Hand-over after the customer visit: small quadcopter kit with Wi-Fi camera

The customer moulds toys and hobby kits. It wants a micro quadcopter with a Wi-Fi camera that school clubs build, fly and take apart again. Volume is 50,000 a year. The presses take plain two-part moulds without sliding cores, and nobody on the packing line solders.

What the clubs need:
- Beginners put it together by hand, with no tools, glue pots or solder. No push may take more than 30 N, or 15 N on an electrical plug. Wrong assembly should be hard.
- The finished craft, propellers on, goes in a storage tray 180 mm square and 60 mm high.
- Mass is at most 70 g. It carries only its camera. Full lift is at least 1.4 times its weight.
- It flies for 6 minutes on one charge, at 3.7 V and no more than 14 W on average.
- It flies indoors or in still, dry air. It should survive a 1 m fall onto a wooden floor, landing on its feet.
- Blade edges must be blunt.
- The camera looks ahead and slightly down, with nothing of the craft in the middle of the picture.

Two items are already in the customer's stores and must fit:
- A 3.7 V, 600 mAh pouch cell, 25 mm wide, 8.5 to 9 mm thick and up to 41.5 mm long. Clubs swap it between flights.
- A 480p camera module drawing 0.8 W. Its Wi-Fi board is 18 x 27 x 0.8 mm. A ribbon joins it to a sensor block 9.7 mm square with an 8.6 mm lens barrel.

The craft, without transmitter or charger, should cost no more than 15 US dollars to make. The customer would sooner lose some flying performance than go over that.

# The design

## What the brief asks of four rotors

At the 70 g limit the weight is 0.070 x 9.81 = 0.69 N. Lift of 1.4 times that is 0.96 N, or 0.24 N a rotor. I size each for 0.25 N and load the structure with 0.3 N.

Flight loads are small. Hands and floors load the craft harder: 30 N from a thumb on a motor or the cell, 15 N on a plug, and the 1 m fall.

## Drive: the price decides

| Option | For | Against |
|---|---|---|
| Brushless motors | long life, more lift | six switches a motor, 24 in all |
| Brushed motors with gears | larger, slower propellers | a gear pair and another shaft on every arm |
| **Brushed motors, direct** | one switch a motor, four in all | brushes wear |

Direct brushed drive serves the 15 dollar aim and spares beginners the gears. The motor is a coreless 8.5 x 20 mm type with a 1 mm shaft. It gives 0.9 mN·m an ampere, has 0.74 ohm and is rated at 2 A, so it has 1.8 mN·m to use.

Torque sets the propeller. For blades of one shape, lift at a given torque falls as the diameter grows.

| Diameter | Lift at 1.8 mN·m | Result |
|---|---|---|
| 85 mm | 0.25 x 75/85 = 0.22 N | 1.28 times 70 g: too little |
| **75 mm** | 0.25 N at 14,600 rpm | 1.46 times 70 g, and needs 2.9 V |
| 65 mm | 0.29 N at 20,900 rpm | needs 3.45 V, which a part-used cell under load can't hold |

The 0.25 N is an estimate. It takes 1.2 W of ideal air power from 2.75 W at the shaft, an efficiency of 44 %, which is believable for so small a blade.

The controller holds each motor to 2 A through a shunt. Without that limit it would draw nearly 3 A on a full 3.7 V.

## Layout: a clear view and a low stack

The motors stand on an 81 mm square. Propeller tips clear each other by 81 - 75 = 6 mm, and the swept square is 81 + 75 = 156 mm. The nose points between two arms. With one arm dead ahead, its leg would stand in the picture.

The cell lies on top and the camera hangs below. With both below, the cell (9 mm) and the camera box with its lid and tape (6.7 mm) need 15.7 mm, and the belly is only 14.9 mm up. Longer legs would find the room, but the cell would then be the first thing a stone hits. On top, it also slides out to the rear for swapping.

## Holding a motor without a screw

Each arm ends in an upright socket that runs down as a leg. The can sinks 5 mm into it, onto ledges at 22 mm. A closed ring would turn a small error in diameter into a large change of grip. So the socket is slit toward the tray and springs open, and the slit also lets the leads out.

Four ribs stand 8.3 mm apart at the top and 8.38 mm at the ledges, so the 8.5 mm can opens them by 0.2 and 0.12 mm. I estimate 17 N of hold, and 5.6 N at the loose limit with a warm can. Lift is 0.3 N. Even 5.6 N at the can's 4.25 mm radius resists 24 mN·m, against 4.5 at stall.

An arm held only by its tray bears an estimated 25 N at the motor. Motors and propellers are therefore pressed on with that leg on the table. A keel under each arm and ribs across the tray carry the bending.

## Holding a propeller by thumb

The hub bore is 4.9 mm deep. A funnel and a 1.04 mm guide lead the shaft in, and only the last 0.7 mm grips, at 0.91 to 0.97 mm. Gripping over the full depth would multiply the push. The shaft's chamfer leaves 0.55 mm of the grip to bear. A 1.8 mm grip would bear on 1.65 mm, three times as much, and need an estimated 22 to 43 N, and up to 77 N if the nylon is dry. The short one needs a third of that.

Friction of 22 / 3 = 7.3 N at the shaft's 0.5 mm radius holds 3.7 mN·m. That is twice the 1.8 of flight but less than the 4.5 at stall, and creep in the nylon lowers it, so the hold that remains has to be worked out and tested.

## Cell, board and camera in their places

One holder snaps into the tray and does two jobs. Two bridges keep the cell down, and four bosses press the flight board onto its seats through foam. A front lip and a sprung rear latch stop the cell lengthwise. Soft pads under the bridges take up the 0.5 mm spread in cell thickness.

The board drops over two pegs in its front half, so it goes on one way only. Ribs 0.2 mm below it on both sides of each motor socket catch it when a plug is pushed in.

The camera box hangs from a lid that is taped under the tray. Two dowels enter the tray before the tape grabs, and only with the lens forward. The head ends 0.8 mm above the feet. In a hard landing it touches too, and a buffer on the lid bears on the tray's front rim.

## Pieces that leave a two-part mould

| Piece | Material | Process | What that asks of the shape |
|---|---|---|---|
| Frame | ABS | injection moulding | parted at the arms' underside; floor windows form the undersides of the holder's ledges |
| Battery holder | ABS | injection moulding | core blades rise through the deck to form the bridges |
| Propellers A, B | PA6 | injection moulding, two hands | twisted parting face; thick edges that fill |
| Camera holder | ABS | injection moulding | windows run up from the floor, the lens slot is open on top |
| Camera lid | ABS | injection moulding | openings above each barb |
| Pads, cushions, tape | foam | die cutting | flat outlines |
| Flight board | FR4, 1 mm | etched and routed | four arms carry the motor sockets |

At 50,000 a year moulds pay for themselves. Snaps moulded into the pieces replace screws. Undercuts are reached through windows, except in the motor sockets: their ribs, 0.08 mm closer at the top than at the ledges, spring off the core. So no mould needs a sliding core.

Motors, cell, camera, connectors and lamps are bought. The board's supplier solders on the sockets and leads.

## Leads that beginners can pull on

Each motor's two leads leave the slit, go once round the arm and plug into the board. Red sockets serve the clockwise motors and white ones the anticlockwise. A comb on the rear rim nips the supply and camera leads by 0.3 mm, so that a tug doesn't reach the solder. There is no switch: the battery plug is the disconnect. The radio's antenna is a 31 mm quarter wave.

## Assembly and taking apart

1. Set the board on the frame.
2. Press in the motors, wrap their leads and plug them in.
3. Snap the holder over the board and slide in the cell.
4. Close the camera in its box and tape it under the tray.
5. Press on the propellers.
6. Join the camera lead, then the battery lead.

The holder's hooks are freed through the floor windows, which lie outside the camera box. The box unclips from its lid, so the tape stays put. A propeller can grip harder than the motor's socket, so the can must be held down while the propeller is pulled.

## Check against the brief

| Target | Verdict |
|---|---|
| 180 mm square, 60 mm high | met: 156 mm swept, 50.6 mm to the hubs |
| 70 g | about 60 g estimated; to be weighed |
| Lift 1.4 times weight | 1.7 at 60 g, 1.46 at 70 g; to be tested |
| 14 W average | hover at 70 g takes up to 4 x 0.8 + 0.22 + 0.25 = 3.67 A for motors, camera and electronics, x 3.7 V = 13.6 W; the lamps' draw is to be added and the whole tested |
| 6 minutes | 2.22 Wh x 0.8 / 14 W = 7.6 min; to be tested |
| 30 N push | to be tested: a propeller needs an estimated 7 to 14 N, and up to 77 x 0.55/1.65 = 26 N if the nylon is dry |
| 15 N on a plug | the board is backed by ribs; to be tested |
| No tools or solder | met for building; pulling the propellers off and freeing the holder's hooks by hand are to be tested |
| Wrong assembly hard | partly missed: board, holder and camera are keyed, but motors and propellers fit any arm. The anticlockwise motors must get another size of plug and of shaft, with sockets and hubs to match; that adds bought types to the cost, and the second shaft's grip has to be worked out |
| Blunt blades | met: edges about 0.5 mm or thicker |
| Clear view | met: lens 7 degrees down; the front blades, 35 mm above it and at most 54 mm ahead, stay 33 + 7 = 40 degrees above its axis, and the legs about 60 degrees to the sides |
| Cell and camera fit | met in size, for cells 8.5 to 9 mm thick, but the stored ones need the new battery connector named below; to swap one, its connector is parted and bent aside and the rear blades are turned to make room for the hand |
| 1 m fall | to be tested |
| 15 dollars | not costed; brushed direct drive, moulded snaps and plain moulds serve it, but the full parts list, with the new connectors and shafts, must be priced before release |

Weak spots, none of which I accept as it stands:
- The battery connector runs at its continuous rating in the hover (about 3 A at 60 g) and at twice that in a climb. It could burn a hand or melt beside the cell, so a crimped pair rated for 9 A must replace it, which covers four motors at 2 A and the camera; it is larger, the stored cells need it fitted by their supplier and the charger needs its match, and its room under the rear blades has to be checked and its push tested.
- The cell's latch strains by about 2 % each time it is pressed down, more than ABS is usually allowed in repeated bending, so its tongue must be made longer or thinner and then pass a cycling test.
- The propeller's short grip gives up hold for an easy push, so a blocked blade may slip on its shaft. Either the controller's 2 A limit must be shown to hold a blocked motor below what the grip bears, or the hub's grip must be changed.

The model that follows still has the old battery connector and motors that interchange. I hold back its release for both: the first can burn someone, and the second alters the propeller moulds. The latch and the propeller's grip must be settled before it too.

design.py (build123d, millimetres) builds the pieces and their assembly, and ends with product, the parts list, where each made piece names the folder of its shop programs. Its other words: bodies: what moves as one, the first standing still; joins: how the copies of a body hold; joints: a tree, each at 0 in the pose drawn; cables: drawn only; order: each copy with the way it comes from, and how far; show: about six seconds of the product at work; yearly: how many are made in a year; spec: the ratings, loads, sizes and flows of such a product; drives: what moves each axis; tools: tool points with their payload; balances: it walks, flies, swims or balances; tolerances: datums, sizes and fits that matter, by piece. Part 1 of 2:

FILE: design.py
"""Push-together micro quadcopter with a Wi-Fi camera. The camera looks along -y; left and right are the aircraft's own."""
from math import cos, radians, sin, sqrt, tan

from build123d import *


DRAFT = 1
SLOPE = tan(radians(DRAFT))
WALL, INSIDE_R = 1.0, 0.4
FIT = 0.2  # clearance between mouldings, each of which holds 0.1
ON_FLOOR = (Align.CENTER, Align.CENTER, Align.MIN)
HANGING = (Align.CENTER, Align.CENTER, Align.MAX)

# Rotor pattern; all four axes are upright
MOTOR_PITCH = 81
MOTOR_R = MOTOR_PITCH / sqrt(2)
FRONT_LEFT, REAR_LEFT, REAR_RIGHT, FRONT_RIGHT = ARMS = (-45, 45, 135, -135)

# Frame
BELLY_Z, ARM_Z = 14.9, 19.7  # underside and top of arms and tray
PLATE = 1.2
FLOOR_Z = BELLY_Z + PLATE
TRAY_W = 41.6
ARM_W, ARM_ROOT = 10.2, 20
RECESS_W, RECESS_END = 7.4, 33.3
SLOT_W, SLOT_START = 2.2, 41.3
LEG_D, LEG_H, LEG_BORE, LEG_DRAFT = 12.7, 27, 9.9, 0.8
LEG_CURVE = ((5.3, 0), (0, 4.2), (-3.9, 11.2))  # from the foot inward: out from the motor's axis, height
GUSSET_CURVE = ((-5.3, 13.8), (-7.6, BELLY_Z))
# The slit socket is a sprung collar, drawn free: the can opens it by RIB_GRIP at the top of its four ribs and by RIB_EASE less at their ledges, so that both ends bear.
RIB_W, RIB_ROOT, RIB_GRIP, RIB_EASE, RIB_LEAD, LEDGE_D = 1.1, 0.45, 0.2, 0.08, 0.4, 6.6
RIB_LIMITS = (-0.05, 0.05)  # on the diameter between the ribs
MARK_D, MARK_DEPTH, MARK_R, MARK_SIDE, RECESS_MARK_R = 2.4, 0.15, 48.5, 3, 31.3
KEEL_W, KEEL_DEPTH, KEEL_R = 2, 2.2, (16, 23, 34, 40.5)  # under each arm: it begins, is deepest between the middle two radii, and ends
SPINE_SIDE = 3.4  # two ribs cross the tray from each arm to the opposite one, under the board
SEAT_R, KINK_R, REST_R = 14, 23.1, 28.4  # cross ribs: the board's seats, a tie between the corners of the rim, and a rest under each motor socket
PEG_D, PEG_H, POST_D = 2, 2.2, 3
GRID_PITCH, GRID_RIB, GRID_H, GRID_RAIL, GRID_RUNGS = 2.3, 0.9, 0.8, 17, 9  # low grid on the floor inside the rim
GUIDE_AT, GUIDE_H = 3 * GRID_PITCH, 2.6
CATCH_Z = 16.4  # underside of the ledge in the middle of each side of the rim
COMB_W, COMB_Z, LEADS_Z, LEAD_NIP = 15, 23.8, 21.9, 0.3  # a comb on the rear rim grips the board's leads, so that no tug reaches their solder
SPRUE_HOLE, WELL_H = 4, 0.6  # the sprue is drilled out of the middle of the tray

# Foam, drawn free and squeezed by a fifth to a third
PAD_L, PAD_W, PAD_T, PAD_R = 18, 3.4, 2, 0.5  # soft, 50 kPa; one under each bridge pushes with 3 N on a 9 mm cell and still bears on an 8.5 mm one
CUSHION_D, CUSHION_T, CUSHION_GAP = 5, 3, 2.2  # firm, 100 kPa; four press the flight board on its seats and three hold the camera, with 2 N each

# Battery holder
HOLDER_W, HOLDER_DIAGONAL, DECK_Z = 37, 37.8, 27.7
HOLDER_Z, SKIRT_Z = FLOOR_Z + GRID_H + 0.3, 22.5  # it can be pushed 0.3 past its place, so that the hooks always catch
BRIDGE_Y, BRIDGE_W, BRIDGE_Z, BRIDGE_SPAN, BRIDGE_T, BRIDGE_R, BRIDGE_DRAFT = (-4.8, 5.6), 4.6, 39.2, 28.2, 1.2, 2, 2
SHIELD_H = 1.1  # a ramp under each bridge's rear edge leads the cell past the pad's glued edge
HOOK_W, HOOK_T, HOOK_SLIT, HOOK_ROOT_Z, BARB = 9, 1.2, 1.2, 26, 0.8
BOSS_X, BOSS_Y, BOSS_D = 8.6, 11.2, 4.4  # carry the cushions over the board's seats
BOSSES = [(sx * BOSS_X, sy * BOSS_Y) for sx in (-1, 1) for sy in (-1, 1)]
TIE_PITCH, TIE_H, GIRDER_X = 3.2, 2.8, 15.2  # ribs under the deck: two ties from hook to hook, and a girder behind each hook
NOTCH_W = 12  # way out for the leads, and room for the latch
STOP_W, STOP_H = 12, 1.8  # a low lip in front of the cell's nose takes it in a crash
LATCH_W, LATCH_TIP_W, LATCH_SLIT, LATCH_ROOT, LATCH_H, LATCH_RAMP = 7, 4.6, 1.1, 11, 1.5, 3  # a sprung tongue of the deck rises behind the cell

# Flight board
BOARD_W, BOARD_T, BOARD_ARM_W, BOARD_ARM_R = 32.6, 1.0, 8, 29.3
PEG_HOLE = PEG_D + 0.1
BOARD_Z = ARM_Z + FIT  # top of its four seats, which keep it clear of the other ribs
BOARD_TOP = BOARD_Z + BOARD_T
PLUG_R = 25.8
PEGS = ((-12.3, -7.5), (12.3, -7.5))  # both in the front half, so that the board goes on one way only
SUPPLY_PADS, SUPPLY_HOLE = ((5, 13.6), (1.2, 13.6)), 1.2  # plus, minus
CAMERA_PADS, LEAD_HOLE = ((-5.6, 14), (-3.7, 14), (-1.8, 14)), 0.7  # plus, minus, shutter
ANTENNA_PAD = (-14.6, -5.2)

# Motor connectors: JST PH, B2B-PH-K header and PHR-2 plug
PH_PITCH, PH_L, PH_W, PH_H, PH_OFFSET, PH_WALL, PH_FLOOR = 2, 5.9, 4.5, 6, 0.55, 0.5, 1.2
PH_PIN, PH_TAIL, PH_HOLE, PH_MATED = 0.5, 3.4, 0.75, 8
PLUG_GRIP = 0.03

# Coreless motor 8520
CAN_D, CAN_L, CAN_WALL, CAN_TOP = 8.5, 20, 0.35, 42
SHAFT_D, SHAFT_OUT = 1, 5.5
SLEEVE_D, SLEEVE_L, NOSE_H, BUSH_D, BUSH_L, SHAFT_PLAY = 2.6, 15, 0.3, 2, 1.6, 0.04
MAGNET_D, MAGNET_L = 6.2, 12.5
COIL_D, COIL_BORE, COIL_FROM, COIL_L = 7.5, 6.5, 1.2, 15.4
DISC_T, COMMUTATOR_D, COMMUTATOR_L, CAP_T = 1.2, 1.8, 2, 1
SEAT_Z = CAN_TOP - CAN_L

# Propeller, with z = 0 under the hub
PROP_D, HUB_D, HUB_H, DOME_H, HUB_BORE = 75, 5.5, 8.2, 3.5, 0.97
HUB_BORE_LIMITS = (-0.06, 0)  # the core pin is ground to suit, so that every bore grips
FUNNEL_D, FUNNEL_H, GUIDE_BORE, GRIP_L = 2.4, 1.3, 1.04, 0.7  # only the bore's end grips, so that a thumb can press it on
SPRUE_FLAT = 0.2  # cut off the dome with the sprue
HUB_Z = CAN_TOP + 0.6
BORE_DEPTH = CAN_TOP + SHAFT_OUT - HUB_Z
BLADE_Z, BLADE_HALF = 2.2, 6  # height of the blade's middle; half the width over which its sections are given
BLADE_SECTIONS = (  # radius, pitch angle, camber, thickness
    (1.2, 30, 0.5, 1.2), (8, 22, 0.6, 1.05), (14.5, 17, 0.6, 0.95), (21, 14.5, 0.6, 0.9), (27.5, 12.5, 0.5, 0.85), (34, 11, 0.4, 0.8), (40.5, 10, 0.3, 0.75))
BLADE_EDGE = 0.35  # share of the thickness that is left at BLADE_HALF; the edges are blunt, so that they fill and don't cut
BLADE_PLAN = ((1.5, 1.9), (5, 3.0), (9, 4.0), (14, 4.8), (19.5, 5.1), (25, 4.9), (30, 4.3), (34, 3.3), (36.5, 2.0))  # radius, half chord
PROP_ANGLES = {FRONT_LEFT: -40, REAR_LEFT: -15, REAR_RIGHT: -10, FRONT_RIGHT: 40}

# Cell 902540 at its greatest, over its protection board; the holder takes cells 8.5 to 9 thick
CELL_W, CELL_T, CELL_L, CELL_TAPE_L, CELL_R, CELL_FRONT = 25, 9, 41.5, 7, 3.2, -20.5
CELL_REAR = CELL_FRONT + CELL_L
STOP_Y, LATCH_Y = CELL_FRONT - 0.3, CELL_REAR + 0.1

# Camera holder, its lid and the camera
TAPE_W, TAPE_L, TAPE_T, TAPE_R, TAPE_Y = 17, 25, 1, 2, -1
DOWELS, DOWEL_D, DOWEL_H = ((0, -15), (-3, 13.2)), 2, 2.4  # enter the tray before the tape grabs, and only with the lens forward
BOX_W, BOX_FRONT, BOX_REAR, BOX_Z = 24.6, -19.5, 15.5, 8.2
BOX_Y = (BOX_FRONT + BOX_REAR) / 2
LID_Z = BELLY_Z - TAPE_T - PLATE
BOX_TOP = LID_Z - FIT  # the cushions hold the box this far off its lid, tight against the four barbs
# The head ends just above the feet; in a hard landing its chin touches too, and bears on the tray's rim through the lid's buffer, past the sensor and the tape
HEAD_W, HEAD_Z, HEAD_RIM_Z, HEAD_TOP, HEAD_FRONT, HEAD_BACK, HEAD_TILT = 12.4, 0.8, 16.8, 18.5, -25.3, -17.9, 7
BUFFER_Z, BUFFER_REAR = BELLY_Z - 0.1, -18
RISER_Y = -TRAY_W / 2 - FIT
STEP_Y = RISER_Y - FIT
LENS_Z, LENS_SLOT, LENS_SLOT_DROP, SLOT_DRAFT = 9.3, 9, 2.6, 0.5
BARREL_D, BEZEL_D, GLASS_D, SENSOR_W, SENSOR_T, FLEX_W, FLEX_T = 8.6, 7, 3, 9.7, 1.6, 4.6, 0.15
SENSOR_CUSHION_DROP, BACKING_Z = 2, 10.7  # a cushion on the head's back wall presses the sensor block against the face
# The lid's four clips: each is a barb on the end of an upright blade that bends sideways by 0.55, a strain of 0.9 %
CLIP_AT, CLIP_W, CLIP_ROOT, CLIP_BARB, CLIP_Z, CLIP_TIP_Z = 12, 3, 5, 0.75, 10.9, 8.5
CLIP_X = BOX_W / 2 - WALL - FIT
CLIP_SWING = 1.25  # room in the floor's window behind each clip, whose tip swings further than its barb as the blade twists
WIFI_W, WIFI_L, WIFI_T, WIFI_Z, NEST_AT, NEST_RIB = 18, 27, 0.8, 9.7, 8.2, 0.9
WIFI_CUSHIONS = ((0, BOX_Y - 7.6), (-1.6, BOX_Y + 10))
WIFI_LEADS_X, WIFI_ANTENNA_X = (1.2, 2.4, 3.6), 6.6
EXIT_X, EXIT_W, EXIT_Z = (WIFI_LEADS_X[0] + WIFI_ANTENNA_X) / 2, 7, WIFI_Z + WIFI_T  # notch for the lead and the antenna
VENT_W, VENT_L, VENT_PITCH, SIDE_VENT_W, SIDE_VENT_PITCH = 1.6, 13, 2.9, 3, 4.8  # cool the Wi-Fi board

# Wires, over their insulation
MOTOR_WIRE, POWER_WIRE, CAMERA_WIRE, ANTENNA_D = 0.8, 1.4, 1.0, 1.4

# Inline connectors: Molex 51005 and 51006 for the cell, a three-way JST ZH pair for the camera
POWER_AT, POWER_PLUG_L, POWER_SOCKET_L, POWER_ENGAGED = (-6.8, 30, 32), 10.5, 12, 5
POWER_PLUG, LINK_PLUG = (4.4, 3), (5, 2)  # width and height of the mating part
LINK_AT, LINK_PLUG_L, LINK_SOCKET_L, LINK_ENGAGED, ZH_PITCH = (4, 32, 16), 5.5, 7.5, 3.5, 1.5


def on_arm(angle, r, side=0, z=0):
    """The point r out along an arm, and side to the left of it."""
    a = radians(angle)
    return (r * cos(a) - side * sin(a), r * sin(a) + side * cos(a), z)


def leg_radius(z):
    return LEG_D / 2 - abs(z - BELLY_Z) * tan(radians(LEG_DRAFT))


def bore_radius(z):
    return LEG_BORE / 2 + abs(z - BELLY_Z) * tan(radians(LEG_DRAFT))


def arm_channel():
    """The hollow under the outer half of an arm along +x."""
    start, low = RECESS_END + WALL, LEG_CURVE[-1][1] - 2
    with BuildPart() as channel:
        with BuildSketch(Plane.XY.offset(low)):
            with Locations((start - 0.1, 0)):
                Rectangle(MOTOR_R - start, RECESS_W, align=(Align.MIN, Align.CENTER))
            with Locations((MOTOR_R, 0)):
                Circle(LEG_D / 2, mode=Mode.SUBTRACT)
        extrude(amount=ARM_Z - PLATE - low, taper=DRAFT)
        fillet(channel.edges().group_by(Axis.Z)[-1].filter_by(GeomType.LINE), INSIDE_R)
    return channel.part


def keel():
    """The rib under the middle of an arm along +x; its outer end stands in the arm's channel."""
    start, deep, shallow, end = KEEL_R
    low, inside, top = BELLY_Z - KEEL_DEPTH, RECESS_END + WALL / 2, ARM_Z - PLATE / 2
    with BuildPart() as rib:
        with BuildSketch(Plane.XZ):
            Polygon((start, BELLY_Z), (deep, low), (shallow, low), (end, BELLY_Z + 1), (end + 0.1, top), (inside, top), (inside, BELLY_Z), align=None)
        extrude(amount=KEEL_W, both=True)
        with BuildSketch(Plane.YZ):
            root = KEEL_W / 2 + (top - low) * SLOPE
            Polygon((-KEEL_W / 2, low), (KEEL_W / 2, low), (root, top), (-root, top), align=None)
        extrude(amount=MOTOR_R, mode=Mode.INTERSECT)
    return rib.part


def arm():
    """One arm along +x with its motor socket, which runs on down as a leg."""
    axis = Axis((MOTOR_R, 0, 0), (0, 0, 1))
    half, rise = ARM_W / 2, ARM_Z - BELLY_Z
    with BuildPart() as rib:
        grip, top = (CAN_D - RIB_GRIP) / 2, LEG_H - 0.2
        with BuildSketch(Plane.XZ):
            Polygon((LEDGE_D / 2 - 0.15, BELLY_Z), (LEG_BORE / 2 + 0.5, BELLY_Z), (LEG_BORE / 2 + 0.5, top), (CAN_D / 2 + 0.1, top), (grip, top - RIB_LEAD),
                    (grip + RIB_EASE / 2, SEAT_Z), (LEDGE_D / 2, SEAT_Z), align=None)
        revolve(axis=Axis.Z)
        for z in (BELLY_Z, top):
            with BuildSketch(Plane.XY.offset(z)):
                flank, root = RIB_W / 2 + (top - z) * tan(radians(LEG_DRAFT)), bore_radius(z) - RIB_ROOT
                side = [(LEDGE_D / 4, flank), (root, flank), (root + WALL, flank + WALL / 2)]
                Polygon(*[(x, -y) for x, y in side], *side[::-1], align=None)
        loft(ruled=True, mode=Mode.INTERSECT)
    with BuildPart() as part:
        with BuildSketch(Plane.YZ.offset(ARM_ROOT)) as beam:
            lean = half - rise * SLOPE
            Polygon((-half, BELLY_Z), (-lean, BELLY_Z - rise), (lean, BELLY_Z - rise), (half, BELLY_Z), (lean, ARM_Z), (-lean, ARM_Z), align=None)
            fillet(beam.vertices().group_by(Axis.Y)[-1], 0.4)
        extrude(amount=MOTOR_R - ARM_ROOT)
        with BuildSketch(Plane.XZ) as leg:
            Polygon((MOTOR_R, 0), *[(MOTOR_R + leg_radius(z), z) for z in (0, BELLY_Z, LEG_H)], (MOTOR_R, LEG_H), align=None)
            fillet(leg.vertices().group_by(Axis.Y)[-1].sort_by(Axis.X)[-1], 0.3)
        revolve(axis=axis)
        with BuildSketch(Plane.XZ):
            Polygon((MOTOR_R, 0), *[(MOTOR_R + bore_radius(z), z) for z in (0, BELLY_Z, LEG_H - 0.2)], (MOTOR_R + bore_radius(LEG_H) + 0.2, LEG_H), (MOTOR_R, LEG_H), align=None)
        revolve(axis=axis, mode=Mode.SUBTRACT)
        # The leg's inner side sweeps up from the foot into the arm
        with BuildSketch(Plane.XZ):
            with BuildLine():
                curve = [(MOTOR_R + u, z) for u, z in LEG_CURVE + GUSSET_CURVE]
                ThreePointArc(*curve[:3])
                ThreePointArc(*curve[2:])
                Polyline(curve[-1], (0, BELLY_Z), (0, -1), (curve[0][0], -1), curve[0])
            make_face()
        extrude(amount=LEG_D, both=True, mode=Mode.SUBTRACT)
        lip = (MOTOR_R - LEG_BORE / 2, 0, GUSSET_CURVE[0][1])
        fillet(part.edges().filter_by(GeomType.BSPLINE).sort_by_distance(lip)[0], 0.3)
        add(arm_channel(), mode=Mode.SUBTRACT)
        add(keel())
        # Slit for the leads; it runs right through, and lets the socket spring round the can
        with BuildSketch(Plane.XY.offset(BELLY_Z)) as slit:
            with Locations(((SLOT_START + MOTOR_R) / 2, 0)):
                SlotOverall(MOTOR_R - SLOT_START, SLOT_W)
        for way in (1, -1):
            extrude(slit.sketch, amount=way * LEG_H / 2, taper=-LEG_DRAFT, mode=Mode.SUBTRACT)
        with Locations((MOTOR_R, 0, 0)):
            with PolarLocations(0, 4, 45):
                add(rib.part)
        with Locations((MARK_R, -MARK_SIDE, ARM_Z), (MARK_R, MARK_SIDE, ARM_Z)):
            Cylinder(MARK_D / 2, MARK_DEPTH, align=HANGING, mode=Mode.SUBTRACT)  # ejector marks
    return part.part


def lead_comb():
    """Stands on the rear rim: a slot for each supply lead, and one for the camera's three side by side."""
    slots = [*((x, POWER_WIRE) for x, _ in SUPPLY_PADS), (CAMERA_PADS[1][0], 3 * CAMERA_WIRE)]
    with BuildPart() as comb:
        with BuildSketch(Plane.XY.offset(ARM_Z - 0.3)):
            with Locations((0, (TRAY_W - PLATE) / 2 - 0.04)):
                Rectangle(COMB_W, PLATE - 0.08)
        extrude(amount=COMB_Z - ARM_Z + 0.3, taper=DRAFT / 2)
        with BuildSketch(Plane.XZ):
            for x, wires in slots:
                half, low = (wires - LEAD_NIP) / 2, LEADS_Z - POWER_WIRE / 2
                side = [(half, low), (half + 0.02, COMB_Z - 0.5), (half + 0.4, COMB_Z)]
                Polygon(*[(x + u, z) for u, z in side], *[(x - u, z) for u, z in side[::-1]], align=None)
        extrude(amount=-TRAY_W, mode=Mode.SUBTRACT)
    return comb.part


def hook_windows(top):
    """The two windows in the tray's floor through which the ledges' undersides are moulded and the hooks are freed, as solids up to top."""
    with BuildPart() as windows:
        with BuildSketch(Plane.XY.offset(BELLY_Z)):
            with PolarLocations(TRAY_W / 2 - PLATE, 2):
                Rectangle(TRAY_W / 2 - PLATE - HOLDER_W / 2 + HOOK_T + BARB + FIT, HOOK_W + 6 * FIT, align=(Align.MAX, Align.CENTER))
        extrude(amount=top - BELLY_Z)
    return windows.part


def make_frame():
    with BuildPart() as frame:
        with BuildSketch(Plane.XY.offset(BELLY_Z)):
            Rectangle(TRAY_W, TRAY_W)
        extrude(amount=ARM_Z - BELLY_Z, taper=DRAFT)
        chamfer(frame.edges().group_by(Axis.Z)[-1], 0.3)
        one = arm()
        with PolarLocations(0, 4, REAR_LEFT):
            add(one)
        inside = TRAY_W - 2 * PLATE
        with BuildSketch(Plane.XY.offset(ARM_Z)):
            Rectangle(inside, inside)
            for angle in ARMS[:2]:
                RectangleRounded(2 * RECESS_END, RECESS_W, 0.8, rotation=angle)
        extrude(amount=FLOOR_Z - ARM_Z, taper=DRAFT, mode=Mode.SUBTRACT)
        fillet(frame.edges().filter_by_position(Axis.Z, FLOOR_Z - 0.01, FLOOR_Z + 0.01), INSIDE_R)
        # Ribs under the board carry the arms' bending across the tray
        for angle in ARMS[:2]:
            with BuildSketch(Plane.XY.offset(FLOOR_Z).rotated((0, 0, angle))):
                with GridLocations(0, 2 * SPINE_SIDE, 1, 2):
                    Rectangle(2 * REST_R, PLATE)
                with GridLocations(2 * REST_R, 0, 2, 1):
                    Rectangle(PLATE, RECESS_W + WALL)
            extrude(amount=ARM_Z - FLOOR_Z, taper=DRAFT)
        with BuildSketch(Plane.XY.offset(FLOOR_Z)):
            with PolarLocations(KINK_R, 4, REAR_LEFT):
                Rectangle(PLATE, 2 * ARM_W)
            Rectangle(TRAY_W - PLATE, TRAY_W - PLATE, mode=Mode.INTERSECT)
        extrude(amount=ARM_Z - FLOOR_Z, taper=DRAFT)
        # The board's four seats and two pegs
        with BuildSketch(Plane.XY.offset(FLOOR_Z)):
            with PolarLocations(SEAT_R, 4, REAR_LEFT):
                Rectangle(PLATE, 2 * SPINE_SIDE)
            with Locations(*PEGS):
                Circle(POST_D / 2)
        extrude(amount=BOARD_Z - FLOOR_Z, taper=DRAFT)
        with Locations(*[(x, y, BOARD_Z) for x, y in PEGS]):
            Cylinder(PEG_D / 2, PEG_H, align=ON_FLOOR)
        chamfer(frame.edges(Select.LAST).group_by(Axis.Z)[-1], 0.4)
        # Low grid inside the rim
        with BuildSketch(Plane.XY.offset(FLOOR_Z)):
            with PolarLocations(GRID_RAIL, 4):
                Rectangle(GRID_RIB, 2 * (GRID_RAIL - SPINE_SIDE * sqrt(2)))
                with GridLocations(0, GRID_PITCH, 1, GRID_RUNGS):
                    Rectangle((TRAY_W - PLATE) / 2 - GRID_RAIL, GRID_RIB, align=(Align.MIN, Align.CENTER))
        extrude(amount=GRID_H)
        # Ribs from the rim centre the battery holder; a longer one at the rear enters its notch, and keeps it from latching the wrong way round
        with BuildSketch(Plane.XY.offset(FLOOR_Z)):
            with PolarLocations(HOLDER_W / 2 + FIT, 4):
                with Locations((0, -GUIDE_AT), (0, GUIDE_AT)):
                    Rectangle((TRAY_W - HOLDER_W - WALL) / 2, PLATE, align=(Align.MIN, Align.CENTER))
            with Locations((0, GRID_RAIL)):
                Rectangle(PLATE, (TRAY_W - PLATE) / 2 - GRID_RAIL, align=(Align.CENTER, Align.MIN))
        extrude(amount=GUIDE_H, taper=DRAFT)
        # The holder's hooks run down two ramps and catch under them, inside the tray, where no finger reaches
        add(hook_windows(FLOOR_Z + GRID_H), mode=Mode.SUBTRACT)
        with BuildSketch(Plane.XZ):
            nose, rim = HOLDER_W / 2 + FIT, TRAY_W / 2 - PLATE
            Polygon((nose, CATCH_Z), (rim + 0.3, CATCH_Z), (rim + 0.3, ARM_Z), (rim - 0.1, ARM_Z), (nose, CATCH_Z + 0.8), align=None)
            mirror(about=Plane.YZ)
        extrude(amount=HOOK_W / 2 + 3 * FIT, both=True)
        add(lead_comb())
        with Locations(*[(x, y, BELLY_Z) for x, y in DOWELS]):
            Cylinder(DOWEL_D / 2 + 0.1, PLATE, align=ON_FLOOR, mode=Mode.SUBTRACT)
        # The floor is thicker in the middle, where the sprue feeds all four ribs
        with BuildSketch(Plane.XY.offset(FLOOR_Z)):
            Rectangle(2 * SPINE_SIDE, 2 * SPINE_SIDE, rotation=REAR_LEFT)
        extrude(amount=WELL_H)
        with Locations((0, 0, ARM_Z)):
            Hole(SPRUE_HOLE / 2, ARM_Z)
        with Locations(*[on_arm(angle, RECESS_MARK_R, 0, FLOOR_Z) for angle in ARMS]):
            Cylinder(MARK_D / 2 + 0.3, MARK_DEPTH, align=HANGING, mode=Mode.SUBTRACT)
    return frame.part


def holder_body(inset=0.0):
    """The holder's octagonal cap as a solid; with an inset, the room inside it."""
    with BuildPart() as body:
        with BuildSketch(Plane.XY.offset(HOLDER_Z)):
            Rectangle(HOLDER_W - 2 * inset, HOLDER_W - 2 * inset)
            Rectangle(HOLDER_DIAGONAL - 2 * inset, HOLDER_DIAGONAL - 2 * inset, rotation=45, mode=Mode.INTERSECT)
        extrude(amount=DECK_Z - HOLDER_Z - min(inset, WALL), taper=DRAFT)
        fillet(body.edges().filter_by_position(Axis.Z, HOLDER_Z + 1, DECK_Z), INSIDE_R if inset else 0.6)
    return body.part


def bridge_body(inset=0.0):
    """One bridge about y = 0 as a solid; with an inset, the room under it and its window in the deck."""
    low, top = DECK_Z - WALL - inset, BRIDGE_Z - inset
    half = BRIDGE_SPAN / 2 - inset
    with BuildPart() as body:
        with BuildSketch(Plane.XZ) as arch:
            foot, head = (half + (DECK_Z - z) * SLOPE for z in (low, top))
            Polygon((-foot, low), (foot, low), (head, top), (-head, top), align=None)
            fillet(arch.vertices().group_by(Axis.Y)[-1], BRIDGE_R - inset)
        extrude(amount=BRIDGE_W, both=True)
        with BuildSketch(Plane.YZ):
            foot, head = (BRIDGE_W / 2 + (BRIDGE_Z - z) * tan(radians(BRIDGE_DRAFT)) for z in (low, top))
            Polygon((-foot, low), (foot, low), (head, top), (-head, top), align=None)
        extrude(amount=BRIDGE_SPAN, both=True, mode=Mode.INTERSECT)
    return body.part


def bridge_room():
    """The room under one bridge about y = 0, less the ramp at its rear edge."""
    top, rear = BRIDGE_Z - BRIDGE_T, BRIDGE_W / 2 + BRIDGE_T * tan(radians(BRIDGE_DRAFT))
    with BuildPart() as room:
        add(bridge_body(BRIDGE_T))
        with BuildSketch(Plane.YZ):
            front, low = rear - PLATE, top - SHIELD_H
            Polygon((front, top), (front + 0.04, low), (front + 0.6, low), (rear + WALL, low + WALL), (rear + WALL, top + WALL), (front, top + WALL), align=None)
        extrude(amount=BRIDGE_SPAN, both=True, mode=Mode.SUBTRACT)
    return room.part


def make_battery_holder():
    half, ceiling = HOLDER_W / 2, DECK_Z - WALL
    with BuildPart() as holder:
        add(holder_body())
        add(holder_body(PLATE), mode=Mode.SUBTRACT)
        with Locations(*[(0, y, 0) for y in BRIDGE_Y]):
            add(bridge_body())
            add(bridge_room(), mode=Mode.SUBTRACT)
        # The corner walls stop above the board's arms
        corner = HOLDER_DIAGONAL / sqrt(2) - half - 0.6
        with BuildSketch(Plane.XY.offset(HOLDER_Z)):
            with GridLocations(2 * corner + half, 2 * corner + half, 2, 2):
                Rectangle(half, half)
        extrude(amount=SKIRT_Z - HOLDER_Z, taper=DRAFT, mode=Mode.SUBTRACT)
        with BuildSketch(Plane.XY.offset(HOLDER_Z)):
            with Locations((0, half)):
                Rectangle(NOTCH_W, 4 * WALL)
        extrude(amount=ceiling - HOLDER_Z, taper=DRAFT, mode=Mode.SUBTRACT)
        # The cell slides in from the rear, over the latch, as far as the lip; pressing the latch down lets it out
        with BuildSketch(Plane.YZ):
            outer, shelf = STOP_Y - PLATE, DECK_Z - PLATE
            Polygon((WALL / 2 - half, HOLDER_Z), (-half, HOLDER_Z), (-half - 0.1, shelf), (outer, shelf), (outer + 0.05, DECK_Z + STOP_H - 0.4), (outer + 0.4, DECK_Z + STOP_H),
                    (STOP_Y - 0.05, DECK_Z + STOP_H), (STOP_Y, DECK_Z), (WALL - half, DECK_Z), align=None)
        extrude(amount=STOP_W / 2, both=True)
        with BuildSketch(Plane.XY.offset(ceiling)):
            with Locations((0, LATCH_ROOT)):
                RectangleRounded(LATCH_W + 2 * LATCH_SLIT, HOLDER_W, INSIDE_R, align=(Align.CENTER, Align.MIN))
        extrude(amount=WALL, mode=Mode.SUBTRACT)
        with BuildSketch(Plane.XY.offset(ceiling)):
            side = [(LATCH_W / 2, LATCH_ROOT), (LATCH_TIP_W / 2, LATCH_Y), (LATCH_TIP_W / 2, LATCH_Y + LATCH_RAMP)]
            Polygon(*side, *[(-x, y) for x, y in side[::-1]], align=None)
        extrude(amount=WALL)
        with BuildSketch(Plane.YZ):
            Polygon((LATCH_Y, DECK_Z), (LATCH_Y + LATCH_RAMP, DECK_Z), (LATCH_Y + 0.5, DECK_Z + LATCH_H), (LATCH_Y, DECK_Z + LATCH_H), align=None)
        extrude(amount=LATCH_TIP_W / 2, both=True)
        # A sprung hook in each side wall catches under a ledge of the tray; each takes 3.5 N at its barb to free, and bends by 1 %
        with BuildSketch(Plane.XZ):
            inner = half - HOOK_T
            Polygon((inner - (ceiling - BELLY_Z) * SLOPE, ceiling), (inner, BELLY_Z), (half + FIT / 2, BELLY_Z), (half + BARB, CATCH_Z - 0.2), (half + BARB, CATCH_Z),
                    (half, CATCH_Z), (half, HOLDER_Z), (half - WALL / 2, ceiling), align=None)
            mirror(about=Plane.YZ)
        extrude(amount=HOOK_W / 2, both=True)
        with BuildSketch(Plane.XY.offset(HOLDER_Z)):
            with GridLocations(HOLDER_W, HOOK_W + HOOK_SLIT, 2, 2):
                Rectangle(4 * WALL, HOOK_SLIT)
        extrude(amount=HOOK_ROOT_Z - HOLDER_Z, taper=DRAFT / 2, mode=Mode.SUBTRACT)
        # Ribs keep the deck flat and the hooks upright under the cushions' push
        middle = sum(BRIDGE_Y) / 2
        for reach, low in ((GIRDER_X, ceiling - TIE_H), (half - HOOK_T / 2, HOOK_ROOT_Z)):
            with BuildSketch(Plane.XY.offset(ceiling)):
                with Locations((0, middle - TIE_PITCH / 2), (0, middle + TIE_PITCH / 2)):
                    Rectangle(2 * reach, PLATE)
            extrude(amount=low - ceiling)
        with BuildSketch(Plane.XY.offset(ceiling)):
            with GridLocations(2 * GIRDER_X, 0, 2, 1):
                Rectangle(PLATE, HOLDER_W)
            Rectangle(HOLDER_DIAGONAL - WALL, HOLDER_DIAGONAL - WALL, rotation=45, mode=Mode.INTERSECT)
        extrude(amount=-TIE_H)
        # Four bosses, cored from above, carry the cushions that press the board on its seats and the hooks against their ledges
        with BuildSketch(Plane.XY.offset(ceiling)):
            with Locations(*BOSSES):
                Circle(BOSS_D / 2)
        extrude(amount=BOARD_TOP + CUSHION_GAP - ceiling, taper=LEG_DRAFT)
        with BuildSketch(Plane.XY.offset(DECK_Z)):
            with Locations(*BOSSES):
                Circle(BOSS_D / 2 - WALL)
        extrude(amount=BOARD_TOP + CUSHION_GAP + WALL - DECK_Z, taper=LEG_DRAFT, mode=Mode.SUBTRACT)
    return holder.part


def blade_curve(section, half, lift=0.0):
    """Control points of a blade section's middle line, half to each side; lift 1 gives its back and -1 its face. The leading edge is at -y."""
    r, pitch, camber, thick = section
    share = (half / BLADE_HALF) ** 2
    middle, end = lift * thick / 2, lift * thick / 2 * BLADE_EDGE - camber * share
    rise = half * tan(radians(pitch))
    return [(r, -half, BLADE_Z + end + rise), (r, 0, BLADE_Z + 2 * middle - end), (r, half, BLADE_Z + end - rise)]


def blade():
    """A twisted, cambered blade along +x that turns clockwise, seen from above."""
    sections = []
    for section in BLADE_SECTIONS:
        back, face = blade_curve(section, BLADE_HALF, 1), blade_curve(section, BLADE_HALF, -1)
        with BuildLine() as outline:
            Bezier(*back)
            Line(back[-1], face[-1])
            Bezier(*face[::-1])
            Line(face[0], back[0])
        sections.append(Face(outline.wire()))
    with BuildPart() as part:
        loft(sections)
        with BuildSketch(Plane.XY.offset(-HUB_H)):
            with BuildLine():
                edge = Spline(*BLADE_PLAN, (PROP_D / 2, 0), *[(r, -w) for r, w in BLADE_PLAN[::-1]])
                Line(edge @ 1, edge @ 0)
            make_face()
        extrude(amount=2 * HUB_H, mode=Mode.INTERSECT)
    return part.part


def make_propeller_a():
    r, shoulder = HUB_D / 2, HUB_H - DOME_H
    one = blade()
    with BuildPart() as propeller:
        with BuildSketch(Plane.YZ):
            with BuildLine():
                Polyline((0, HUB_H), (0, BORE_DEPTH), (HUB_BORE / 2, BORE_DEPTH), (HUB_BORE / 2, BORE_DEPTH - GRIP_L), (GUIDE_BORE / 2, BORE_DEPTH - GRIP_L - 0.3),
                         (GUIDE_BORE / 2, FUNNEL_H), (FUNNEL_D / 2, 0), (r - 0.5, 0))
                RadiusArc((r - 0.5, 0), (r, 0.5), -0.5)
                Line((r, 0.5), (r, shoulder))
                EllipticalCenterArc((0, shoulder), r, DOME_H, start_angle=0, arc_size=90)
            make_face()
        revolve(axis=Axis.Z)
        split(bisect_by=Plane.XY.offset(HUB_H - SPRUE_FLAT), keep=Keep.BOTTOM)
        with PolarLocations(0, 2):
            add(one)
    return propeller.part


def make_propeller_b():
    return mirror(make_propeller_a(), about=Plane.XZ)


def header_place(angle):
    """Where a motor socket stands on the board; each one's broad side is to the rear, which leaves room for the lamp in front."""
    return Pos(on_arm(angle, PLUG_R)) * Rot(0, 0, angle + (180 if abs(angle) < 90 else 0))


def board_outline():
    with BuildSketch() as outline:
        Rectangle(BOARD_W, BOARD_W)
        for angle in ARMS[:2]:
            Rectangle(2 * BOARD_ARM_R, BOARD_ARM_W, rotation=angle)
        fillet(outline.vertices(), 0.8)
    return outline.sketch


def make_flight_board():
    outline = board_outline()
    with BuildPart() as board:
        extrude(outline, amount=BOARD_T)
        pins = [on_arm(angle, PLUG_R + k * PH_PITCH / 2)[:2] for angle in ARMS for k in (-1, 1)]
        for d, places in ((PEG_HOLE, PEGS), (PH_HOLE, pins), (SUPPLY_HOLE, SUPPLY_PADS), (LEAD_HOLE, (*CAMERA_PADS, ANTENNA_PAD))):
            with Locations(*places):
                Hole(d / 2)
    return board.part


def head_plane(behind=0.0):
    """The camera head's tilted face, with its origin on the lens axis: x across, y up, z forward."""
    y = HEAD_FRONT + (HEAD_TOP - LENS_Z) * tan(radians(HEAD_TILT))
    return Plane((0, y, LENS_Z), x_dir=(1, 0, 0), z_dir=(0, -cos(radians(HEAD_TILT)), -sin(radians(HEAD_TILT)))).offset(-behind)


def head_y(z, behind=0.0):
    return HEAD_FRONT + (HEAD_TOP - z) * tan(radians(HEAD_TILT)) + behind / cos(radians(HEAD_TILT))


def camera_body(inset=0.0):
    """The camera holder's box and head as a solid; with an inset, the room inside it."""
    with BuildPart() as box:
        with BuildSketch(Plane.XY.offset(BOX_TOP)):
            with Locations((0, BOX_Y)):
                RectangleRounded(BOX_W - 2 * inset, BOX_REAR - BOX_FRONT - 2 * inset, 0.6 if inset else 0.8)
        extrude(amount=BOX_Z + inset - BOX_TOP, taper=DRAFT)
        fillet(box.edges().group_by(Axis.Z)[0], INSIDE_R if inset else 0.6)
    with BuildPart() as body:
        for z in (HEAD_Z + inset, HEAD_RIM_Z):
            lean = (HEAD_RIM_Z - z) * SLOPE + inset
            with BuildSketch(Plane.XY.offset(z)):
                with Locations((0, head_y(z, inset))):
                    RectangleRounded(HEAD_W - 2 * lean, HEAD_BACK - lean - head_y(z, inset), 0.1 if inset else 0.6, align=(Align.CENTER, Align.MIN))
        loft()
        with Locations((0, STEP_Y, BOX_TOP)):
            Box(BOX_W, BOX_W, BOX_W, align=(Align.CENTER, Align.MIN, Align.MIN), mode=Mode.SUBTRACT)
        add(box.part)
    return body.part


def box_windows():
    """Windows through the floor and up each side wall: the lid's clips catch in the four at the ends, and those between are vents."""
    with BuildPart() as windows:
        with BuildSketch(Plane.XY.offset(BOX_Z)):
            with Locations((0, BOX_Y)):
                with GridLocations(BOX_W, 2 * CLIP_AT, 2, 2):
                    Rectangle(2 * (BOX_W / 2 - CLIP_X + WALL + CLIP_SWING), CLIP_W + 2 * FIT)
                with GridLocations(BOX_W, SIDE_VENT_PITCH, 2, 3):
                    Rectangle(4 * WALL, SIDE_VENT_W)
        extrude(amount=CLIP_Z - BOX_Z)
    return windows.part


def make_camera_holder():
    floor = BOX_Z + WALL
    with BuildPart() as holder:
        add(camera_body())
        add(camera_body(WALL), mode=Mode.SUBTRACT)
        # The head's back wall rises into the box behind the sensor's cushion, and the ribbon passes over it
        with BuildSketch(Plane.XY.offset(floor)):
            with Locations((0, HEAD_BACK)):
                Rectangle(HEAD_W, WALL, align=(Align.CENTER, Align.MAX))
        extrude(amount=BACKING_Z - floor)
        with BuildSketch(Plane.YZ):
            front = HEAD_BACK - WALL
            Polygon((front - 0.3, BACKING_Z - 0.8), (front + 0.3, BACKING_Z), (HEAD_BACK, BACKING_Z), (HEAD_BACK, BOX_TOP), (front - 0.3, BOX_TOP), align=None)
        extrude(amount=SENSOR_W / 2, both=True, mode=Mode.SUBTRACT)
        # The lens barrel slides down a slot in the face
        with BuildSketch(head_plane(-0.5)):
            with Locations((0, -LENS_SLOT_DROP)):
                Circle(LENS_SLOT / 2)
                foot, mouth = LENS_SLOT / 2, LENS_SLOT / 2 + HEAD_TOP * tan(radians(SLOT_DRAFT))
                Polygon((-foot, 0), (foot, 0), (mouth, HEAD_TOP), (-mouth, HEAD_TOP), align=None)
        extrude(amount=-WALL - 0.6, mode=Mode.SUBTRACT)
        # Two ledges carry the sensor block
        ledge = LENS_Z - SENSOR_W / 2 * cos(radians(HEAD_TILT)) + WALL * sin(radians(HEAD_TILT))
        with BuildSketch(*[Plane.YZ.offset(side * SENSOR_W / 2) for side in (-1, 1)]):
            back = HEAD_BACK - WALL + 0.3
            Polygon((head_y(HEAD_Z + 0.5, WALL), HEAD_Z + 0.5), (back - 0.2, HEAD_Z + 0.5), (back, ledge + (back - head_y(ledge, WALL)) * tan(radians(HEAD_TILT))), (head_y(ledge, WALL), ledge), align=None)
        extrude(amount=0.45, both=True)
        # Four ribs make a nest for the Wi-Fi board
        with BuildSketch(Plane.XY.offset(floor)):
            with Locations((0, BOX_Y)):
                with GridLocations(2 * NEST_AT, 0, 2, 1):
                    Rectangle(NEST_RIB, BOX_REAR - BOX_FRONT - WALL)
                with GridLocations(0, 2 * NEST_AT, 1, 2):
                    Rectangle(BOX_W - WALL, NEST_RIB)
        extrude(amount=WIFI_Z + WIFI_T - floor)
        with Locations((0, BOX_Y, WIFI_Z)):
            Box(WIFI_W + 2 * FIT, WIFI_L + 2 * FIT, WIFI_T, align=ON_FLOOR, mode=Mode.SUBTRACT)
        add(box_windows(), mode=Mode.SUBTRACT)
        with BuildSketch(Plane.XY.offset(BOX_Z)):
            with Locations((0, BOX_Y)):
                with GridLocations(VENT_PITCH, 0, 5, 1):
                    SlotOverall(VENT_L, VENT_W, rotation=90)
        extrude(amount=WALL, mode=Mode.SUBTRACT)
        with Locations((EXIT_X, BOX_REAR - WALL / 2, EXIT_Z)):
            Box(EXIT_W, 2 * WALL, LID_Z, align=ON_FLOOR, mode=Mode.SUBTRACT)
    return holder.part


def lid_clips():
    """The two clips of the +x side about y = 0, on one blade that hangs from the lid by its middle. A fingernail in a window frees its barb."""
    inner, top = CLIP_X - WALL, LID_Z + PLATE
    with BuildPart() as clips:
        with Locations((CLIP_X - WALL / 2, 0, CLIP_Z)):
            Box(WALL, 2 * CLIP_AT + CLIP_W, top - CLIP_Z, align=ON_FLOOR)
        with BuildSketch(*[Plane.XZ.offset(side * CLIP_AT) for side in (-1, 1)]):
            Polygon((inner, CLIP_Z), (inner + 0.05, CLIP_TIP_Z), (CLIP_X, CLIP_TIP_Z), (CLIP_X + CLIP_BARB, CLIP_Z - 0.3), (CLIP_X + CLIP_BARB, CLIP_Z), align=None)
        extrude(amount=CLIP_W / 2, both=True)
    return clips.part


def make_camera_lid():
    top, cap = LID_Z + PLATE, HEAD_RIM_Z + FIT
    behind = WALL + SENSOR_T + FIT
    clips = lid_clips()
    with BuildPart() as lid:
        with BuildSketch(Plane.XY.offset(LID_Z)) as plate:
            with Locations((0, BOX_Y)):
                RectangleRounded(BOX_W, BOX_REAR - BOX_FRONT, 0.8)
            with Locations((0, RISER_Y)):
                Rectangle(HEAD_W - FIT, BOX_Y - RISER_Y, align=(Align.CENTER, Align.MIN))
            free = CLIP_AT + CLIP_W / 2 + WALL - CLIP_ROOT / 2
            with Locations((0, BOX_Y)):
                with GridLocations(BOX_W, CLIP_ROOT + free, 2, 2):
                    RectangleRounded(BOX_W - 2 * (CLIP_X - 2 * WALL), free, INSIDE_R, mode=Mode.SUBTRACT)
        extrude(amount=PLATE)
        # The buffer along the front edge lies under the tray's rim
        with BuildSketch(Plane.XY.offset(top)):
            add(plate.sketch_local)
            with Locations((0, BUFFER_REAR)):
                Rectangle(2 * BOX_W, BOX_W, align=(Align.CENTER, Align.MAX), mode=Mode.INTERSECT)
        extrude(amount=BUFFER_Z - top)
        with Locations(*[(x, y, top) for x, y in DOWELS]):
            Cylinder(DOWEL_D / 2, DOWEL_H, align=ON_FLOOR)
        chamfer(lid.edges().group_by(Axis.Z)[-1], 0.4)
        with Locations((0, BOX_Y, 0)):
            with PolarLocations(0, 2):
                add(clips)
        # A tab shuts the notch over the lead and the antenna, and a lip inside the rear wall keeps the box from sliding
        with Locations((EXIT_X, BOX_REAR - WALL / 2, LID_Z)):
            Box(EXIT_W - 2 * FIT, WALL, LID_Z - EXIT_Z - CAMERA_WIRE - FIT, align=HANGING)
        with Locations((-EXIT_X - WALL, BOX_REAR - 1.5 * WALL - FIT, LID_Z)):
            Box(EXIT_W - WALL, WALL, WALL, align=HANGING)
        # The cap over the head stands on a riser
        with BuildSketch(Plane.XY.offset(cap)):
            with Locations((0, HEAD_FRONT)):
                RectangleRounded(HEAD_W, RISER_Y - HEAD_FRONT, 0.5, align=(Align.CENTER, Align.MIN))
        extrude(amount=HEAD_TOP - cap)
        chamfer(lid.edges().group_by(Axis.Z)[-1], 0.3)
        with BuildSketch(Plane.YZ):
            Polygon((head_y(cap, behind), cap), (head_y(LID_Z, behind), LID_Z), (RISER_Y, LID_Z), (RISER_Y, cap), align=None)
        extrude(amount=SENSOR_W / 2, both=True)
        # A tongue with a lead-in fills the slot over the lens
        with BuildPart():
            low, front, half = LENS_Z + 2.9, head_y(HEAD_RIM_Z), LENS_SLOT / 2 - FIT / 2
            with BuildSketch(Plane.YZ):
                Polygon((front, cap), (front + 0.1, low), (front + WALL + 0.1, low), (front + WALL + 0.2, cap), align=None)
            extrude(amount=half, both=True)
            with BuildSketch(Plane.XZ):
                side = [(half - 0.4, low), (half - 0.08, low + 0.6), (half, cap)]
                Polygon(*side, *[(-x, z) for x, z in side[::-1]], align=None)
            extrude(amount=BOX_W + HEAD_W, mode=Mode.INTERSECT)
            with BuildSketch(head_plane(-1)):
                Circle(BARREL_D / 2 + FIT)
            extrude(amount=-3 * WALL, mode=Mode.SUBTRACT)
    return lid.part


def make_tape():
    with BuildPart() as tape:
        with BuildSketch():
            RectangleRounded(TAPE_W, TAPE_L, TAPE_R)
        extrude(amount=TAPE_T)
    return tape.part


def make_pad():
    with BuildPart() as pad:
        with BuildSketch():
            RectangleRounded(PAD_L, PAD_W, PAD_R)
        extrude(amount=PAD_T)
    return pad.part


def make_cushion():
    with BuildPart() as cushion:
        Cylinder(CUSHION_D / 2, CUSHION_T, align=ON_FLOOR)
    return cushion.part


# Bought parts. The motor's have z = 0 on the can's front face.
def make_motor_can():
    with BuildPart() as can:
        Cylinder(CAN_D / 2, CAN_L, align=HANGING)
        fillet(can.edges().group_by(Axis.Z)[-1], 0.5)
        with Locations((0, 0, -0.6)):
            Cylinder(CAN_D / 2 - CAN_WALL, CAN_L, align=HANGING, mode=Mode.SUBTRACT)
        Cylinder(SLEEVE_D / 2 + CAN_WALL, SLEEVE_L - MAGNET_L, align=HANGING)
        Hole(SLEEVE_D / 2)
        with PolarLocations(CAN_D * 0.32, 4):
            Hole(0.55, 0.3)
    return can.part


def make_motor_sleeve():
    """Carries the magnet outside and a bush in each end."""
    with BuildPart() as sleeve:
        with Locations((0, 0, NOSE_H)):
            Cylinder(SLEEVE_D / 2, SLEEVE_L + NOSE_H, align=HANGING)
        Hole(BUSH_D / 2)
    return sleeve.part


def make_motor_bush():
    with BuildPart() as bush:
        Cylinder(BUSH_D / 2, BUSH_L, align=HANGING)
        Hole((SHAFT_D + SHAFT_PLAY) / 2)
    return bush.part


def make_motor_magnet():
    with BuildPart() as magnet:
        with Locations((0, 0, -SLEEVE_L)):
            Cylinder(MAGNET_D / 2, MAGNET_L, align=ON_FLOOR)
        Hole(SLEEVE_D / 2, CAN_L)
    return magnet.part


def make_motor_brush_cap():
    """Rear cap, with a post and a brush on each side of the commutator."""
    with BuildPart() as cap:
        with Locations((0, 0, -CAN_L)):
            Cylinder(CAN_D / 2 - CAN_WALL, CAP_T, align=ON_FLOOR)
        with BuildSketch(Plane.XY.offset(CAP_T - CAN_L)):
            with PolarLocations(0, 2):
                with Locations((2.7, 1.2)):
                    Rectangle(1.2, 1.2)
        extrude(amount=1.5)
        with BuildSketch(Plane.XY.offset(CAP_T - CAN_L + 0.7)):
            with PolarLocations(0, 2):
                with Locations((0.8, COMMUTATOR_D / 2 + 0.08)):
                    Rectangle(3.2, 0.12)
        extrude(amount=0.7)
    return cap.part


def make_motor_shaft():
    with BuildPart() as shaft:
        with Locations((0, 0, SHAFT_OUT)):
            Cylinder(SHAFT_D / 2, SHAFT_OUT + CAN_L - CAP_T - 0.03, align=HANGING)
        chamfer(shaft.edges().filter_by(GeomType.CIRCLE), 0.15)
    return shaft.part


def make_motor_commutator():
    with BuildPart() as commutator:
        with Locations((0, 0, -COIL_FROM - COIL_L)):
            Cylinder(COIL_BORE / 2, DISC_T, align=ON_FLOOR)
            Cylinder(COMMUTATOR_D / 2, COMMUTATOR_L, align=HANGING)
        Hole(SHAFT_D / 2, CAN_L)
    return commutator.part


def make_motor_winding():
    with BuildPart() as winding:
        with Locations((0, 0, -COIL_FROM)):
            Cylinder(COIL_D / 2, COIL_L, align=HANGING)
        Hole(COIL_BORE / 2, CAN_L)
    return winding.part


def make_motor_socket():
    """JST B2B-PH-K, standing on the board at z = 0."""
    with BuildPart() as socket:
        with Locations((0, -PH_OFFSET, 0)):
            Box(PH_L, PH_W, PH_H, align=ON_FLOOR)
        with Locations((0, -PH_OFFSET, PH_FLOOR)):
            Box(PH_L - 2 * PH_WALL, PH_W - 2 * PH_WALL, PH_H, align=ON_FLOOR, mode=Mode.SUBTRACT)
        with Locations((0, -PH_OFFSET - PH_W / 2, PH_H / 2)):
            Box(1.2, 2 * PH_WALL, PH_H, align=ON_FLOOR, mode=Mode.SUBTRACT)  # keyway
        with Locations((0, 0, -PH_TAIL)):
            with GridLocations(PH_PITCH, 0, 2, 1):
                Box(PH_PIN, PH_PIN, PH_TAIL + PH_H - 1, align=ON_FLOOR)
    return socket.part


def make_motor_plug():
    """JST PHR-2, as it sits in its socket."""
    with BuildPart() as plug:
        with Locations((0, -PH_OFFSET, PH_FLOOR)):
            Box(PH_L - 2 * PH_WALL + PLUG_GRIP, PH_W - 2 * PH_WALL + PLUG_GRIP, PH_MATED - PH_FLOOR, align=ON_FLOOR)
        chamfer(plug.edges().group_by(Axis.Z)[0], 0.3)
        with Locations((0, -PH_OFFSET, PH_MATED)):
            Box(PH_L - 0.1, PH_W, 0.9, align=HANGING)
        with Locations((0, -PH_OFFSET - PH_W / 2 + PH_WALL / 2, PH_MATED)):
            Box(1.0, PH_WALL, PH_MATED - PH_H / 2 - 0.2, align=HANGING)  # key
        with GridLocations(PH_PITCH, 0, 2, 1):
            Box(PH_PIN, PH_PIN, PH_H - 0.8, align=ON_FLOOR, mode=Mode.SUBTRACT)
            with Locations((0, 0, PH_MATED)):
                Box(1.3, 1.6, 1.2, align=HANGING, mode=Mode.SUBTRACT)
    return plug.part


def make_cell():
    """Foil pouch, lying on z = 0 with its folded end at y = 0."""
    with BuildPart() as cell:
        with BuildSketch(Plane.XZ):
            RectangleRounded(CELL_W, CELL_T, CELL_R, align=(Align.CENTER, Align.MIN))
        extrude(amount=CELL_TAPE_L - CELL_L)
        fillet(cell.faces().sort_by(Axis.Y)[0].edges(), 2.2)
        with BuildSketch(Plane.XZ):
            with Locations((0, CELL_T / 2 + 0.2)):
                RectangleRounded(CELL_W - 6, 3.4, 1.2)
        extrude(amount=0.4)  # the sealed edge, folded over
        with Locations((0, CELL_L / 2 + 3, CELL_T / 2)):
            with GridLocations(CELL_W, 0, 2, 1):
                Box(0.3, CELL_L, 0.2, mode=Mode.SUBTRACT)  # side seams
    return cell.part


def make_cell_tape():
    """The cell's tabs and protection board under their tape."""
    with BuildPart() as end:
        for y, less in ((CELL_L - CELL_TAPE_L, 0.4), (CELL_L, 2.6)):
            with BuildSketch(Plane.XZ.offset(-y)):
                with Locations((0, 0.1)):
                    RectangleRounded(CELL_W - 0.6, CELL_T - less, CELL_R - 0.6, align=(Align.CENTER, Align.MIN))
        loft()
        chamfer(end.faces().sort_by(Axis.Y)[-1].edges(), 0.3)
    return end.part

def inline_plug(length, engaged, width, height, ways, pitch):
    """The inner half of an inline connector: it enters its socket along +x, whose mouth is at x = 0."""
    with BuildPart() as plug:
        with Locations((engaged, 0, 0)):
            Box(length, width + PLUG_GRIP, height + PLUG_GRIP, align=(Align.MAX, Align.CENTER, Align.CENTER))
        chamfer(plug.faces().sort_by(Axis.X)[-1].edges(), 0.3)
        with Locations((0, 0, 0.2)):
            Box(length - engaged, width + 1, height + 1.2, align=(Align.MAX, Align.CENTER, Align.CENTER))
        with Locations((0, 0, height / 2)):
            Box(engaged - 0.5, 1, 1, align=(Align.MIN, Align.CENTER, Align.CENTER))  # key
        with BuildSketch(Plane.YZ.offset(engaged - length)):
            with GridLocations(pitch, 0, ways, 1):
                Rectangle(pitch - 0.3, pitch - 0.1)
        extrude(amount=1.2, mode=Mode.SUBTRACT)
    return plug.part


def inline_socket(length, engaged, width, height, ways, pitch):
    with BuildPart() as socket:
        with Locations((0, 0, 0.3)):
            Box(engaged + 1.8, width + 1.4, height + 2.2, align=(Align.MIN, Align.CENTER, Align.CENTER))
        Box(length, width + 0.6, height + 0.2, align=(Align.MIN, Align.CENTER, Align.CENTER))
        Box(engaged, width, height, align=(Align.MIN, Align.CENTER, Align.CENTER), mode=Mode.SUBTRACT)
        with Locations((0, 0, height / 2)):
            Box(engaged, 1.1, 1.1, align=(Align.MIN, Align.CENTER, Align.CENTER), mode=Mode.SUBTRACT)
        with BuildSketch(Plane.YZ.offset(length)):
            with GridLocations(pitch, 0, ways, 1):
                Rectangle(pitch - 0.3, pitch - 0.1)
        extrude(amount=-1.2, mode=Mode.SUBTRACT)
    return socket.part


def make_battery_plug():
    return inline_plug(POWER_PLUG_L, POWER_ENGAGED, *POWER_PLUG, 2, PH_PITCH)


def make_battery_socket():
    return inline_socket(POWER_SOCKET_L, POWER_ENGAGED, *POWER_PLUG, 2, PH_PITCH)


def make_camera_plug():
    return inline_plug(LINK_PLUG_L, LINK_ENGAGED, *LINK_PLUG, 3, ZH_PITCH)


def make_camera_socket():
    return inline_socket(LINK_SOCKET_L, LINK_ENGAGED, *LINK_PLUG, 3, ZH_PITCH)


def make_camera_board():
    """The camera's encoder and Wi-Fi board with its shield can, memory and ribbon socket."""
    with BuildPart() as board:
        Box(WIFI_W, WIFI_L, WIFI_T, align=ON_FLOOR)
        with Locations((0, 0, WIFI_T)):
            with Locations((0, 1.2)):
                Box(13, 12, LID_Z - WIFI_Z - WIFI_T - FIT, align=ON_FLOOR)
            with Locations((0, 1.6 - WIFI_L / 2)):
                Box(FLEX_W + 3, 3.2, 1, align=ON_FLOOR)
            with Locations((6.5, -8), (-6.5, -8), (-6, 10.5)):
                Box(4, 3, 0.9, align=ON_FLOOR)
    return board.part


def make_camera_head():
    """Sensor block and lens barrel, looking along +z from the holder's face at z = 0."""
    with BuildPart() as head:
        with Locations((0, 0, -WALL)):
            Box(SENSOR_W, SENSOR_W, SENSOR_T, align=HANGING)
            Cylinder(BARREL_D / 2, WALL - 0.2, align=ON_FLOOR)
            Cylinder(BEZEL_D / 2, WALL + 0.4, align=ON_FLOOR)
        with Locations((0, 0, 0.4)):
            CounterSinkHole(GLASS_D / 2, GLASS_D / 2 + 0.35, 1.2, 90)
    return head.part


def make_camera_lens():
    with BuildPart() as lens:
        with BuildSketch(Plane.XZ):
            with BuildLine():
                Polyline((0, 0.3), (0, -0.8), (GLASS_D / 2, -0.8), (GLASS_D / 2, 0))
                TangentArc((0, 0.3), (GLASS_D / 2, 0), tangent=(1, 0))
            make_face()
        revolve(axis=Axis.Z)
    return lens.part


def make_camera_ribbon():
    """From the back of the sensor block to the socket on the Wi-Fi board, in a slack bow."""
    z, end, bow = WIFI_Z + WIFI_T + 0.4, BOX_Y - WIFI_L / 2, 0.9
    with BuildPart() as ribbon:
        with BuildSketch(Plane.YZ):
            with BuildLine():
                under, over = [ThreePointArc((head_y(h, WALL + SENSOR_T), h), (HEAD_BACK - WALL / 2, h + bow), (end, h)) for h in (z, z + FLEX_T)]
                Line(under @ 0, over @ 0)
                Line(under @ 1, over @ 1)
            make_face()
        extrude(amount=FLEX_W / 2, both=True)
    return ribbon.part


if __name__ == "__main__":
    motors = [Pos(on_arm(angle, MOTOR_R, 0, CAN_TOP)) * Rot(0, 0, angle) for angle in ARMS]
    hubs = [Pos(on_arm(angle, MOTOR_R, 0, HUB_Z)) * Rot(0, 0, PROP_ANGLES[angle]) for angle in ARMS]
    headers = [Pos(0, 0, BOARD_TOP) * header_place(angle) for angle in ARMS]
    can, sleeve, bush, magnet, brush_cap = make_motor_can(), make_motor_sleeve(), make_motor_bush(), make_motor_magnet(), make_motor_brush_cap()
    shaft, commutator, winding = make_motor_shaft(), make_motor_commutator(), make_motor_winding()
    propeller_a, propeller_b, socket, plug = make_propeller_a(), make_propeller_b(), make_motor_socket(), make_motor_plug()
    pad, cushion = make_pad(), make_cushion()
    assembly = Compound(children=[
        make_frame(),  # Frame-1
        Pos(0, 0, BOARD_Z) * make_flight_board(),  # Flight board-1
        *[place * socket for place in headers[0::2]],  # Red socket
        *[place * socket for place in headers[1::2]],  # White socket
        *[place * plug for place in headers],  # Motor plug
        *[place * can for place in motors[0::2]],  # Motor can
        *[place * sleeve for place in motors[0::2]],  # Motor sleeve
        *[place * Pos(0, 0, z) * bush for place in motors[0::2] for z in (NOSE_H, BUSH_L - SLEEVE_L)],  # Motor bush
        *[place * magnet for place in motors[0::2]],  # Motor magnet
        *[place * brush_cap for place in motors[0::2]],  # Motor brush cap
        *[place * shaft for place in motors[0::2]],  # Motor shaft
        *[place * commutator for place in motors[0::2]],  # Motor commutator
        *[place * winding for place in motors[0::2]],  # Motor winding
        *[place * can for place in motors[1::2]],  # Motor can B
        *[place * sleeve for place in motors[1::2]],  # Motor sleeve B
        *[place * Pos(0, 0, z) * bush for place in motors[1::2] for z in (NOSE_H, BUSH_L - SLEEVE_L)],  # Motor bush B
        *[place * magnet for place in motors[1::2]],  # Motor magnet B
        *[place * brush_cap for place in motors[1::2]],  # Motor brush cap B
        *[place * shaft for place in motors[1::2]],  # Motor shaft B
        *[place * commutator for place in motors[1::2]],  # Motor commutator B
        *[place * winding for place in motors[1::2]],  # Motor winding B
        *[place * propeller_a for place in hubs[0::2]],  # Propeller A
        *[place * propeller_b for place in hubs[1::2]],  # Propeller B
        make_battery_holder(),  # Battery holder-1
        *[Pos(0, y - PLATE / 2, BRIDGE_Z - BRIDGE_T - PAD_T) * pad for y in BRIDGE_Y],  # Pad
        *[Pos(x, y, BOARD_TOP + CUSHION_GAP - CUSHION_T) * cushion for x, y in BOSSES],  # Cushion
        *[Pos(x, y, LID_Z - CUSHION_T) * cushion for x, y in WIFI_CUSHIONS],  # Cushion
        head_plane(WALL + SENSOR_T + CUSHION_T).location * Pos(0, -SENSOR_CUSHION_DROP, 0) * cushion,  # Cushion-7
        Pos(0, CELL_FRONT, DECK_Z) * make_cell(),  # Cell-1
        Pos(0, CELL_FRONT, DECK_Z) * make_cell_tape(),  # Cell tape-1
        Pos(POWER_AT) * make_battery_plug(),  # Battery plug-1
        Pos(POWER_AT) * make_battery_socket(),  # Battery socket-1
        Pos(0, TAPE_Y, BELLY_Z - TAPE_T) * make_tape(),  # Tape-1
        make_camera_holder(),  # Camera holder-1
        make_camera_lid(),  # Camera lid-1
        Pos(0, BOX_Y, WIFI_Z) * make_camera_board(),  # Camera board-1
        make_camera_ribbon(),  # Camera ribbon-1
        head_plane().location * make_camera_head(),  # Camera head-1
        head_plane().location * make_camera_lens(),  # Camera lens-1
        Pos(LINK_AT) * Rot(0, 0, 180) * make_camera_plug(),  # Camera plug-1
        Pos(LINK_AT) * Rot(0, 0, 180) * make_camera_socket(),  # Camera socket-1
    ])

MOTOR = "coreless motor 8.5 x 20, shaft 1 x 5.5, 3.7 V, 39000 rpm free, 2 A"
MOTOR_A, MOTOR_B = f"{MOTOR}, clockwise, with red and blue leads", f"{MOTOR}, anticlockwise, with white and black leads"
MOTOR_PARTS = {  # material, finish, grams
    "can": ("steel, nickel plated", "nickel", 1.6),
    "sleeve": ("brass", "brass", 0.25),
    "bush": ("sintered bronze", "bronze", 0.025),
    "magnet": ("neodymium magnet", "nickel", 2.2),
    "brush cap": ("nylon, silver-palladium brushes", "black plastic", 0.1),
    "shaft": ("stainless steel, hardened", "steel", 0.15),
    "commutator": ("nylon, silver alloy segments", "white plastic", 0.07),
    "winding": ("enamelled copper", "copper", 0.75)}
